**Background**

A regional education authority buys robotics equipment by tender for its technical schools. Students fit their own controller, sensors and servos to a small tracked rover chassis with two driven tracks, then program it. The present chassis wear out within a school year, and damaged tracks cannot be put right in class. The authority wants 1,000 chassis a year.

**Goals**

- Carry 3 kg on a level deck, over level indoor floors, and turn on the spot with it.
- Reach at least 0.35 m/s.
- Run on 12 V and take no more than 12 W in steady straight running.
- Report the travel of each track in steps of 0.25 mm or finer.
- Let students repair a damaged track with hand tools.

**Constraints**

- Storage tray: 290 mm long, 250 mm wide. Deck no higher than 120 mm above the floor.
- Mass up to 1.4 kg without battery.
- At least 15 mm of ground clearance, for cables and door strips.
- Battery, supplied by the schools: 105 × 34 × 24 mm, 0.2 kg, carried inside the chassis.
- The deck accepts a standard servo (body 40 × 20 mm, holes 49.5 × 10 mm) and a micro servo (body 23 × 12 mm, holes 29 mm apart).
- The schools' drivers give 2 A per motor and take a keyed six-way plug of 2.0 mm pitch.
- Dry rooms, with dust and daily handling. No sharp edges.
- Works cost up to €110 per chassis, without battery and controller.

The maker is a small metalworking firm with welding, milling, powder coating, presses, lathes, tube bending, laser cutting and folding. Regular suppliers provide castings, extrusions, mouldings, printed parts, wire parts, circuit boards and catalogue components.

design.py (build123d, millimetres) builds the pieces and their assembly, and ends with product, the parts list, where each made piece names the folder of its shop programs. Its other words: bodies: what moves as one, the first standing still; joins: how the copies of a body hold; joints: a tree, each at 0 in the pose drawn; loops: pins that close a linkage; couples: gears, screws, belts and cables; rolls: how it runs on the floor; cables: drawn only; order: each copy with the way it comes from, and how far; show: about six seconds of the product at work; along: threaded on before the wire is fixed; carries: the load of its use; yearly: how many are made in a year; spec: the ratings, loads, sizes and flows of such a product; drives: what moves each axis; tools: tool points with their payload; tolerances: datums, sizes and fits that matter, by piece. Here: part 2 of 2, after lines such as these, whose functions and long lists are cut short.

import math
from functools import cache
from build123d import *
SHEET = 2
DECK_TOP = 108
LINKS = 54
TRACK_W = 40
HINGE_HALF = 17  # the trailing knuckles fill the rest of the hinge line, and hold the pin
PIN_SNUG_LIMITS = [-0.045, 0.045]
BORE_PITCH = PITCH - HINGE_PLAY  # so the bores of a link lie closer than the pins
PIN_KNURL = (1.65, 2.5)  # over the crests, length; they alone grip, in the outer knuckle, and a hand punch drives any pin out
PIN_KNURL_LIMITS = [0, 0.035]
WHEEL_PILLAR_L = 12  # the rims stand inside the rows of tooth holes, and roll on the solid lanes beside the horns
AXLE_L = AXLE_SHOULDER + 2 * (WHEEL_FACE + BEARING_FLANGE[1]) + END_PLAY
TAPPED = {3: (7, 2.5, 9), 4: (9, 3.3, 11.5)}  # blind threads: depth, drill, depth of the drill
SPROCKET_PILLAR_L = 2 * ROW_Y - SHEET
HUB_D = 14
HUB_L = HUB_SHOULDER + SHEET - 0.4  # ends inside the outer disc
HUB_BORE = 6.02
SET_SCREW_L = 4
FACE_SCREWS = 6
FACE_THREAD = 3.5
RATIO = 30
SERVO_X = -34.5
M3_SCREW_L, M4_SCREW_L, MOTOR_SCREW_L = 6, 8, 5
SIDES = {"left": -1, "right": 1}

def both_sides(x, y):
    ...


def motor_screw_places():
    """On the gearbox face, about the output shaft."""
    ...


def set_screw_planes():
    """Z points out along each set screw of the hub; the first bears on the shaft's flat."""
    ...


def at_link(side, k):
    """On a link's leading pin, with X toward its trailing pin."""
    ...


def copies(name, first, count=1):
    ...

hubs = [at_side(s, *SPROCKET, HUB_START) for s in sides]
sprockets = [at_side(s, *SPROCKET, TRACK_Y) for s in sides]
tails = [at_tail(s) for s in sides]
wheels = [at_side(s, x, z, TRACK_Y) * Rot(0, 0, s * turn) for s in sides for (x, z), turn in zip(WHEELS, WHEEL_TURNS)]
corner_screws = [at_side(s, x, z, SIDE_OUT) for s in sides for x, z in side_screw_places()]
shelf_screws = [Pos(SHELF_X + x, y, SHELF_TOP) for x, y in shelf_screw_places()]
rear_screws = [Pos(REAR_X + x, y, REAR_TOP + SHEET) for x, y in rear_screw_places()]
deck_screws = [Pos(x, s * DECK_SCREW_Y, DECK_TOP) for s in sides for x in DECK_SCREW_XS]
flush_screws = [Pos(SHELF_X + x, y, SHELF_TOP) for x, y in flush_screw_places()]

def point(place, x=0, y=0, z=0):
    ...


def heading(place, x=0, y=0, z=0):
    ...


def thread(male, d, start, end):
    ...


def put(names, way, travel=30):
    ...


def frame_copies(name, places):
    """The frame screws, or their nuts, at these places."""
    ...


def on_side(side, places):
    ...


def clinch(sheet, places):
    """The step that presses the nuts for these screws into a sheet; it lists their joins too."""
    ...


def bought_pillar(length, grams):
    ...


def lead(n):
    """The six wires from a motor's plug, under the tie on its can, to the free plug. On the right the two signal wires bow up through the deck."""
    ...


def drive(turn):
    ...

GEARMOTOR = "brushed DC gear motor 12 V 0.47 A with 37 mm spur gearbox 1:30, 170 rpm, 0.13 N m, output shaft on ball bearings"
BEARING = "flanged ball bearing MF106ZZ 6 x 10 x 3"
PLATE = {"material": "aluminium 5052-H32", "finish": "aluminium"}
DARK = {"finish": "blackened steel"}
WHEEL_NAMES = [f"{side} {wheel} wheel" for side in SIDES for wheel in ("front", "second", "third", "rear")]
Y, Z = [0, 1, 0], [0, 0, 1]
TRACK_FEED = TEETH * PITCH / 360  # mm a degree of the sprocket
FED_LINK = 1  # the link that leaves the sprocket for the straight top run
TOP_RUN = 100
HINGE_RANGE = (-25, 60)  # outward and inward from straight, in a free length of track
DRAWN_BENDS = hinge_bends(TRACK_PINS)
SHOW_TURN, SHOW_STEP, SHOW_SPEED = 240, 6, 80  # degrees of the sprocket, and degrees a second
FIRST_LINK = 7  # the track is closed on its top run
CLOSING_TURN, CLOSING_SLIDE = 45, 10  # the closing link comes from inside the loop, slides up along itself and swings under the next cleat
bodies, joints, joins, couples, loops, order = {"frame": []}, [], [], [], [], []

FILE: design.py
for n, (name, side) in enumerate(SIDES.items()):
    out, inward, one = [0, side, 0], [0, -side, 0], n + 1
    sprocket_discs, sprocket_posts = [f"Inner sprocket disc-{one}", f"Outer sprocket disc-{one}"], copies("Sprocket pillar", 3 * n + 1, 3)
    sprocket_screws = copies("Disc screw", 49 + 6 * n, 6)
    links, pins = copies("Track link", LINKS * n + 1, LINKS), copies("Track pin", LINKS * n + 1, LINKS)
    bodies[f"{name} sprocket"] = [f"Output shaft-{one}", f"Hub-{one}", *copies("Set screw", 2 * n + 1, 2), *sprocket_discs, *sprocket_posts,
                                  *sprocket_screws, f"Hub washer-{one}", f"Hub screw-{one}"]
    bodies[f"{name} armature"] = [f"Armature-{one}", f"Encoder magnet-{one}"]
    joints += [{"name": f"{name} sprocket", "type": "hinge", "on": "frame", "moves": f"{name} sprocket", "at": point(sprockets[n]), "axis": Y},
               {"name": f"{name} armature", "type": "hinge", "on": "frame", "moves": f"{name} armature", "at": point(tails[n]), "axis": Y}]
    couples.append({"follows": f"{name} armature", "drive": f"{name} sprocket", "ratio": RATIO, "between": [f"Armature-{one}", f"Output shaft-{one}"], "unit": True})
    joins += [[f"Encoder board-{one}", f"Motor can-{one}", "solder"], [f"Socket-{one}", f"Encoder board-{one}", "solder"],
              [f"Encoder magnet-{one}", f"Armature-{one}", "press"], [f"Cable tie-{one}", f"Motor can-{one}", "tie"],
              [f"Plug-{one}", f"Socket-{one}", "press"],  # a friction lock that comes apart by hand
              [f"Plug-{n + 3}", "Rear cross member-1", "rests"],  # until it goes into the buyer's driver
              *[[pins[(k + 1) % LINKS], links[k], "press"] for k in range(LINKS)]]
    # The track is an endless chain that has no slide and no end stop: the teeth pass from link to link, and teeth and horns guide it.
    chain, fed = [f"{name} link {k + 1}" for k in range(LINKS)], at_link(side, FED_LINK)
    bodies |= {chain[k]: [links[k], pins[(k + 1) % LINKS]] for k in range(LINKS)}
    joints.append({"name": f"{name} track", "type": "slide", "on": "frame", "moves": chain[FED_LINK], "at": point(fed), "axis": heading(fed, x=1), "range": [0, TOP_RUN]})
    couples.append({"follows": f"{name} track", "drive": f"{name} sprocket", "ratio": TRACK_FEED, "between": [links[FED_LINK], sprocket_discs[0]]})
    for k in [(FED_LINK + step) % LINKS for step in range(1, LINKS)]:
        joints.append({"name": f"{name} hinge {k + 1}", "type": "hinge", "on": chain[k - 1], "moves": chain[k], "at": point(at_link(side, k)), "axis": Y,
                       "range": [round(end - DRAWN_BENDS[k], 1) for end in HINGE_RANGE], "limp": True})
    loops.append({"between": [chain[FED_LINK - 1], chain[FED_LINK]], "at": point(fed), "axis": Y})
    tail_way = heading(tails[n], z=1)
    order += [
        {"group": f"{name} motor", "steps": [
            {"put": [f"Gearbox-{one}", f"Output shaft-{one}", f"Motor can-{one}", f"Armature-{one}"]},
            put([f"Encoder board-{one}"], tail_way), put([f"Socket-{one}"], tail_way), put([f"Encoder magnet-{one}"], tail_way),
            put([f"Plug-{one}"], heading(tails[n], y=1)), {"put": [f"Cable tie-{one}"], "in_place": "tied"}]},
        # A length of track holds the teeth of the two discs in line while their screws are tightened
        {"group": f"{name} sprocket", "steps": [
            {"put": sprocket_discs[:1]}, put(sprocket_posts, out), put(sprocket_screws[::2], inward), put([f"Hub-{one}"], inward, 40),
            put(sprocket_discs[1:], out), put(sprocket_screws[1::2], out), put([f"Hub washer-{one}"], out), put([f"Hub screw-{one}"], out)]},
    ]
    for w in range(4 * n, 4 * n + 4):
        wheel = WHEEL_NAMES[w]
        discs, outer, inner = (copies(piece, 2 * w + 1, 2) for piece in ("Wheel disc", "Bearing outer ring", "Bearing inner ring"))
        posts, screws = copies("Wheel pillar", 3 * w + 1, 3), copies("Disc screw", 6 * w + 1, 6)
        bodies[wheel] = discs + outer + posts + screws
        joints.append({"name": wheel, "type": "hinge", "on": "frame", "moves": wheel, "at": point(wheels[w]), "axis": Y})
        joins += [[ring, disc, "press"] for ring, disc in zip(outer, discs)]
        # The wheel is tightened round its axle, which lines up the two bearings
        order.append({"group": wheel, "steps": [
            {"put": discs[:1]}, put([outer[0], inner[0]], inward), put(posts, out), put(screws[::2], inward), put([f"Axle-{w + 1}"], inward, 45),
            put(discs[1:], out), put([outer[1], inner[1]], out), put(screws[1::2], out), put([f"Wheel washer-{w + 1}"], out), put([f"Wheel screw-{w + 1}"], out)]})
    order.append({"group": f"{name} corner bracket", "steps": [
        {"put": [f"Corner bracket-{one}"]},
        clinch(f"Corner bracket-{one}", on_side(side, corner_screws)), clinch(f"Corner bracket-{one}", on_side(side, shelf_screws + flush_screws))]})
    # The track is pinned on the bench, wrapped round the wheels and closed by its last pin. Then the rear axle is drawn back in its slot until the
    # slack is gone, and clamped while its screw is in the open. Here the links are laid one by one, the last under the cleat of the first
    wrap = [(FIRST_LINK + k) % LINKS for k in range(LINKS)]
    last, plate = at_link(side, wrap[-1]), f"{name.capitalize()} side plate-1"
    order.append({"group": f"{name} side", "steps": [
        {"put": [plate]}, clinch(plate, on_side(side, deck_screws)),
        put([f"@{name} motor"], inward, 70), put(copies("Motor screw", FACE_SCREWS * n + 1, FACE_SCREWS), out),
        put([f"@{name} sprocket"], out, 50),
        *[put([f"Set screw-{2 * n + 1 + k}"], heading(hubs[n] * way.location, z=1)) for k, way in enumerate(set_screw_planes())],
        *[put([f"@{wheel}"], out, 50) for wheel in WHEEL_NAMES[4 * n:4 * n + 4]],
        put(copies("Axle washer", 4 * n + 1, 4), inward), put(copies("Axle screw", 4 * n + 1, 4), inward),
        *[put([links[k]], heading(at_link(side, k), z=1), 15) for k in wrap[:-1]],
        {"put": [links[wrap[-1]]], "turn": {"at": point(last), "axis": Y, "angle": CLOSING_TURN},
         "path": [heading(last * Rot(0, CLOSING_TURN, 0), CLOSING_SLIDE), [0, side * 1.5 * TRACK_W, 0]]},
        put(pins, out, 45)]})

# The sides are squared on a flat table before the frame screws are tightened
order += [
    {"group": "battery bracket", "steps": [
        {"put": ["Battery bracket-1"]}, *[put([f"@{name} corner bracket"], [0, side, 0], 40) for name, side in SIDES.items()],
        put(frame_copies("Frame screw", shelf_screws), Z, 60), put(copies("Countersunk screw", 1, 2), Z, 60)]},
    {"group": "rear cross member", "steps": [{"put": ["Rear cross member-1"]}, clinch("Rear cross member-1", rear_screws)]},
    {"put": ["@left side"]}, put(["@battery bracket"], Y), put(frame_copies("Frame screw", on_side(-1, corner_screws)), [0, -1, 0], 60),
    put(["@right side"], Y, 80), put(frame_copies("Frame screw", on_side(1, corner_screws)), Y, 60),
    put(["@rear cross member"], [0, 0, -1]), put(frame_copies("Frame screw", rear_screws), Z, 80),
    put(copies("Plug", 3, 2), Z), put(["Deck-1"], Z, 50), put(frame_copies("Frame screw", deck_screws), Z),
]

product = {
    "name": "WALI tracked rover base",
    "yearly": 1000,
    "pieces": {
        "Left side plate": {"folder": "left_side_plate", **PLATE},
        "Right side plate": {"folder": "right_side_plate", **PLATE},
        "Deck": {"folder": "deck", **PLATE},
        "Battery bracket": {"folder": "battery_bracket", **PLATE},
        "Corner bracket": {"folder": "corner_bracket", **PLATE},
        "Rear cross member": {"folder": "rear_cross_member", **PLATE},
        "Wheel disc": {"folder": "wheel_disc", **PLATE},
        "Inner sprocket disc": {"folder": "inner_sprocket_disc", **PLATE},
        "Outer sprocket disc": {"folder": "outer_sprocket_disc", **PLATE},
        "Hub": {"folder": "hub", "material": "aluminium 6061-T6", "finish": "aluminium",
                "threads": [thread(False, 4, [0, 0, HUB_L], [0, 0, HUB_L - TAPPED[4][0]]),
                            *[thread(False, 3, point(way.location, z=HUB_D / 2), point(way.location, z=HUB_BORE / 2)) for way in set_screw_planes()]]},
        "Axle": {"folder": "axle", "material": "stainless steel 303", "finish": "stainless steel",
                 "threads": [thread(False, 4, [0, 0, 0], [0, 0, TAPPED[4][0]]), thread(False, 3, [0, 0, AXLE_L], [0, 0, AXLE_L - TAPPED[3][0]])]},
        "Track link": {"folder": "track_link", "material": "acetal (POM)", "finish": "#2b2e31 plastic"},
        "Track pin": {"folder": "track_pin", "material": "stainless steel 304", "finish": "stainless steel"},
        "Encoder board": {"folder": "encoder_board", "material": "FR4", "finish": "#1c6b3a plastic"},
        "Gearbox": {"bought": GEARMOTOR, "material": "steel", "finish": "blackened steel", "grams": 76,
                    "threads": [thread(False, 3, [x, y, 0], [x, y, -FACE_THREAD]) for x, y in motor_screw_places()]},
        "Output shaft": {"bought": GEARMOTOR, "material": "steel", "finish": "stainless steel", "grams": 16},
        "Motor can": {"bought": GEARMOTOR, "material": "steel", "finish": "zinc steel", "grams": 50},
        "Armature": {"bought": GEARMOTOR, "material": "steel", "finish": "steel", "grams": 26},
        "Encoder magnet": {"bought": "14-pole encoder magnet disc 18 x 3, bore 2", "material": "bonded ferrite", "finish": "black plastic", "grams": 2.7},
        "Socket": {"bought": "JST S6B-PH-K six-way socket, 2 A", "material": "PA6", "finish": "white plastic", "grams": 0.4},
        "Plug": {"bought": "JST PHR-6 six-way keyed plug of the motor lead, 2 A", "material": "PA6", "finish": "white plastic", "grams": 0.4},
        "Bearing outer ring": {"bought": BEARING, "material": "steel", "finish": "steel", "grams": 0.55},
        "Bearing inner ring": {"bought": BEARING, "material": "steel", "finish": "steel", "grams": 0.25},
        "Cable tie": {"bought": "cable tie 140 x 2.5", "material": "PA6", "finish": "black plastic", "grams": 0.4},
        "Wheel pillar": bought_pillar(WHEEL_PILLAR_L, 1.6),
        "Sprocket pillar": bought_pillar(SPROCKET_PILLAR_L, 2.2),
        "Frame screw": {"bought": f"ISO4762 M3x{M3_SCREW_L} with thread lock", **DARK},
        "Countersunk screw": {"bought": f"countersunk socket screw DIN 7991 M3 x {M3_SCREW_L} with thread lock", "material": "steel", "grams": 0.4, **DARK,
                              "threads": [thread(True, 3, [0, 0, -SHEET], [0, 0, -M3_SCREW_L])]},
        "Disc screw": {"bought": f"ISO4762 M3x{M3_SCREW_L} with thread lock", **DARK},
        "Axle screw": {"bought": f"ISO4762 M4x{M4_SCREW_L} with thread lock", **DARK},
        "Wheel screw": {"bought": f"ISO4762 M3x{M3_SCREW_L} with thread lock", **DARK},
        "Hub screw": {"bought": f"ISO4762 M4x{M4_SCREW_L} with thread lock", **DARK},
        "Motor screw": {"bought": f"ISO7380 M3x{MOTOR_SCREW_L} with thread lock", **DARK},
        "Set screw": {"bought": f"ISO4026 M3x{SET_SCREW_L} with thread lock", **DARK},
        "Clinch nut": {"bought": "CLINCH M3"},
        "Axle washer": {"bought": "ISO7089 M4"},
        "Hub washer": {"bought": "ISO7089 M4"},
        "Wheel washer": {"bought": "ISO7089 M3"},
    },
    # The knurl's bite in an outer knuckle is all that keeps a pin in the track
    "tolerances": {
        "Track link": {"features": [{"at": [x, y, 0], "size": PIN_SNUG_LIMITS} for x, y in both_sides(BORE_PITCH, HINGE_HALF - PIN_KNURL[1])]},
        "Track pin": {"features": [{"at": [PIN_KNURL[0] / 2, 0, -PIN_KNURL[1] / 2], "size": PIN_KNURL_LIMITS}]},
    },
    "bodies": bodies,
    "joins": joins,
    "joints": joints,
    "couples": couples,
    "loops": loops,
    "drives": [{"joint": f"{name} sprocket", "by": [f"Motor can-{n + 1}", f"Armature-{n + 1}"], "rated": 0.13, "peak": 0.45, "speed": 1020} for n, name in enumerate(SIDES)],
    "tools": [{"on": "Deck-1", "at": [SERVO_X, 0, DECK_TOP], "payload_kg": 3}],
    "carries": [{"on": ["Deck-1"], "newtons": 30}],
    "rolls": {"along": [-1, 0, 0], "wheels": []},  # it runs on its tracks, and steers by their difference in speed
    # Supply, from the buyer's battery and driver through the two free plugs:
    #   12 V, 0.47 A rated and 1.8 A stalled a motor, from one H-bridge each: pins 1 and 6 of its lead, through the encoder board to the terminals
    #   5 V, 16 mA a board at most, from the controller: pins 5 and 2, to the two Hall latches
    #   Channels A and B, pulled up to 5 V on the board: pins 3 and 4, to two counter inputs a side
    # The base has no brake, fan or stop button; the fuse and main switch are at the buyer's battery.
    "cables": lead(0) + lead(1),
    "order": order,
    "show": [drive(abs(turn) - SHOW_TURN) for turn in range(SHOW_STEP - SHOW_TURN, SHOW_TURN + 1, SHOW_STEP)],
    "spec": {"grams": 1200, "volts": 12, "watts": 12},
}
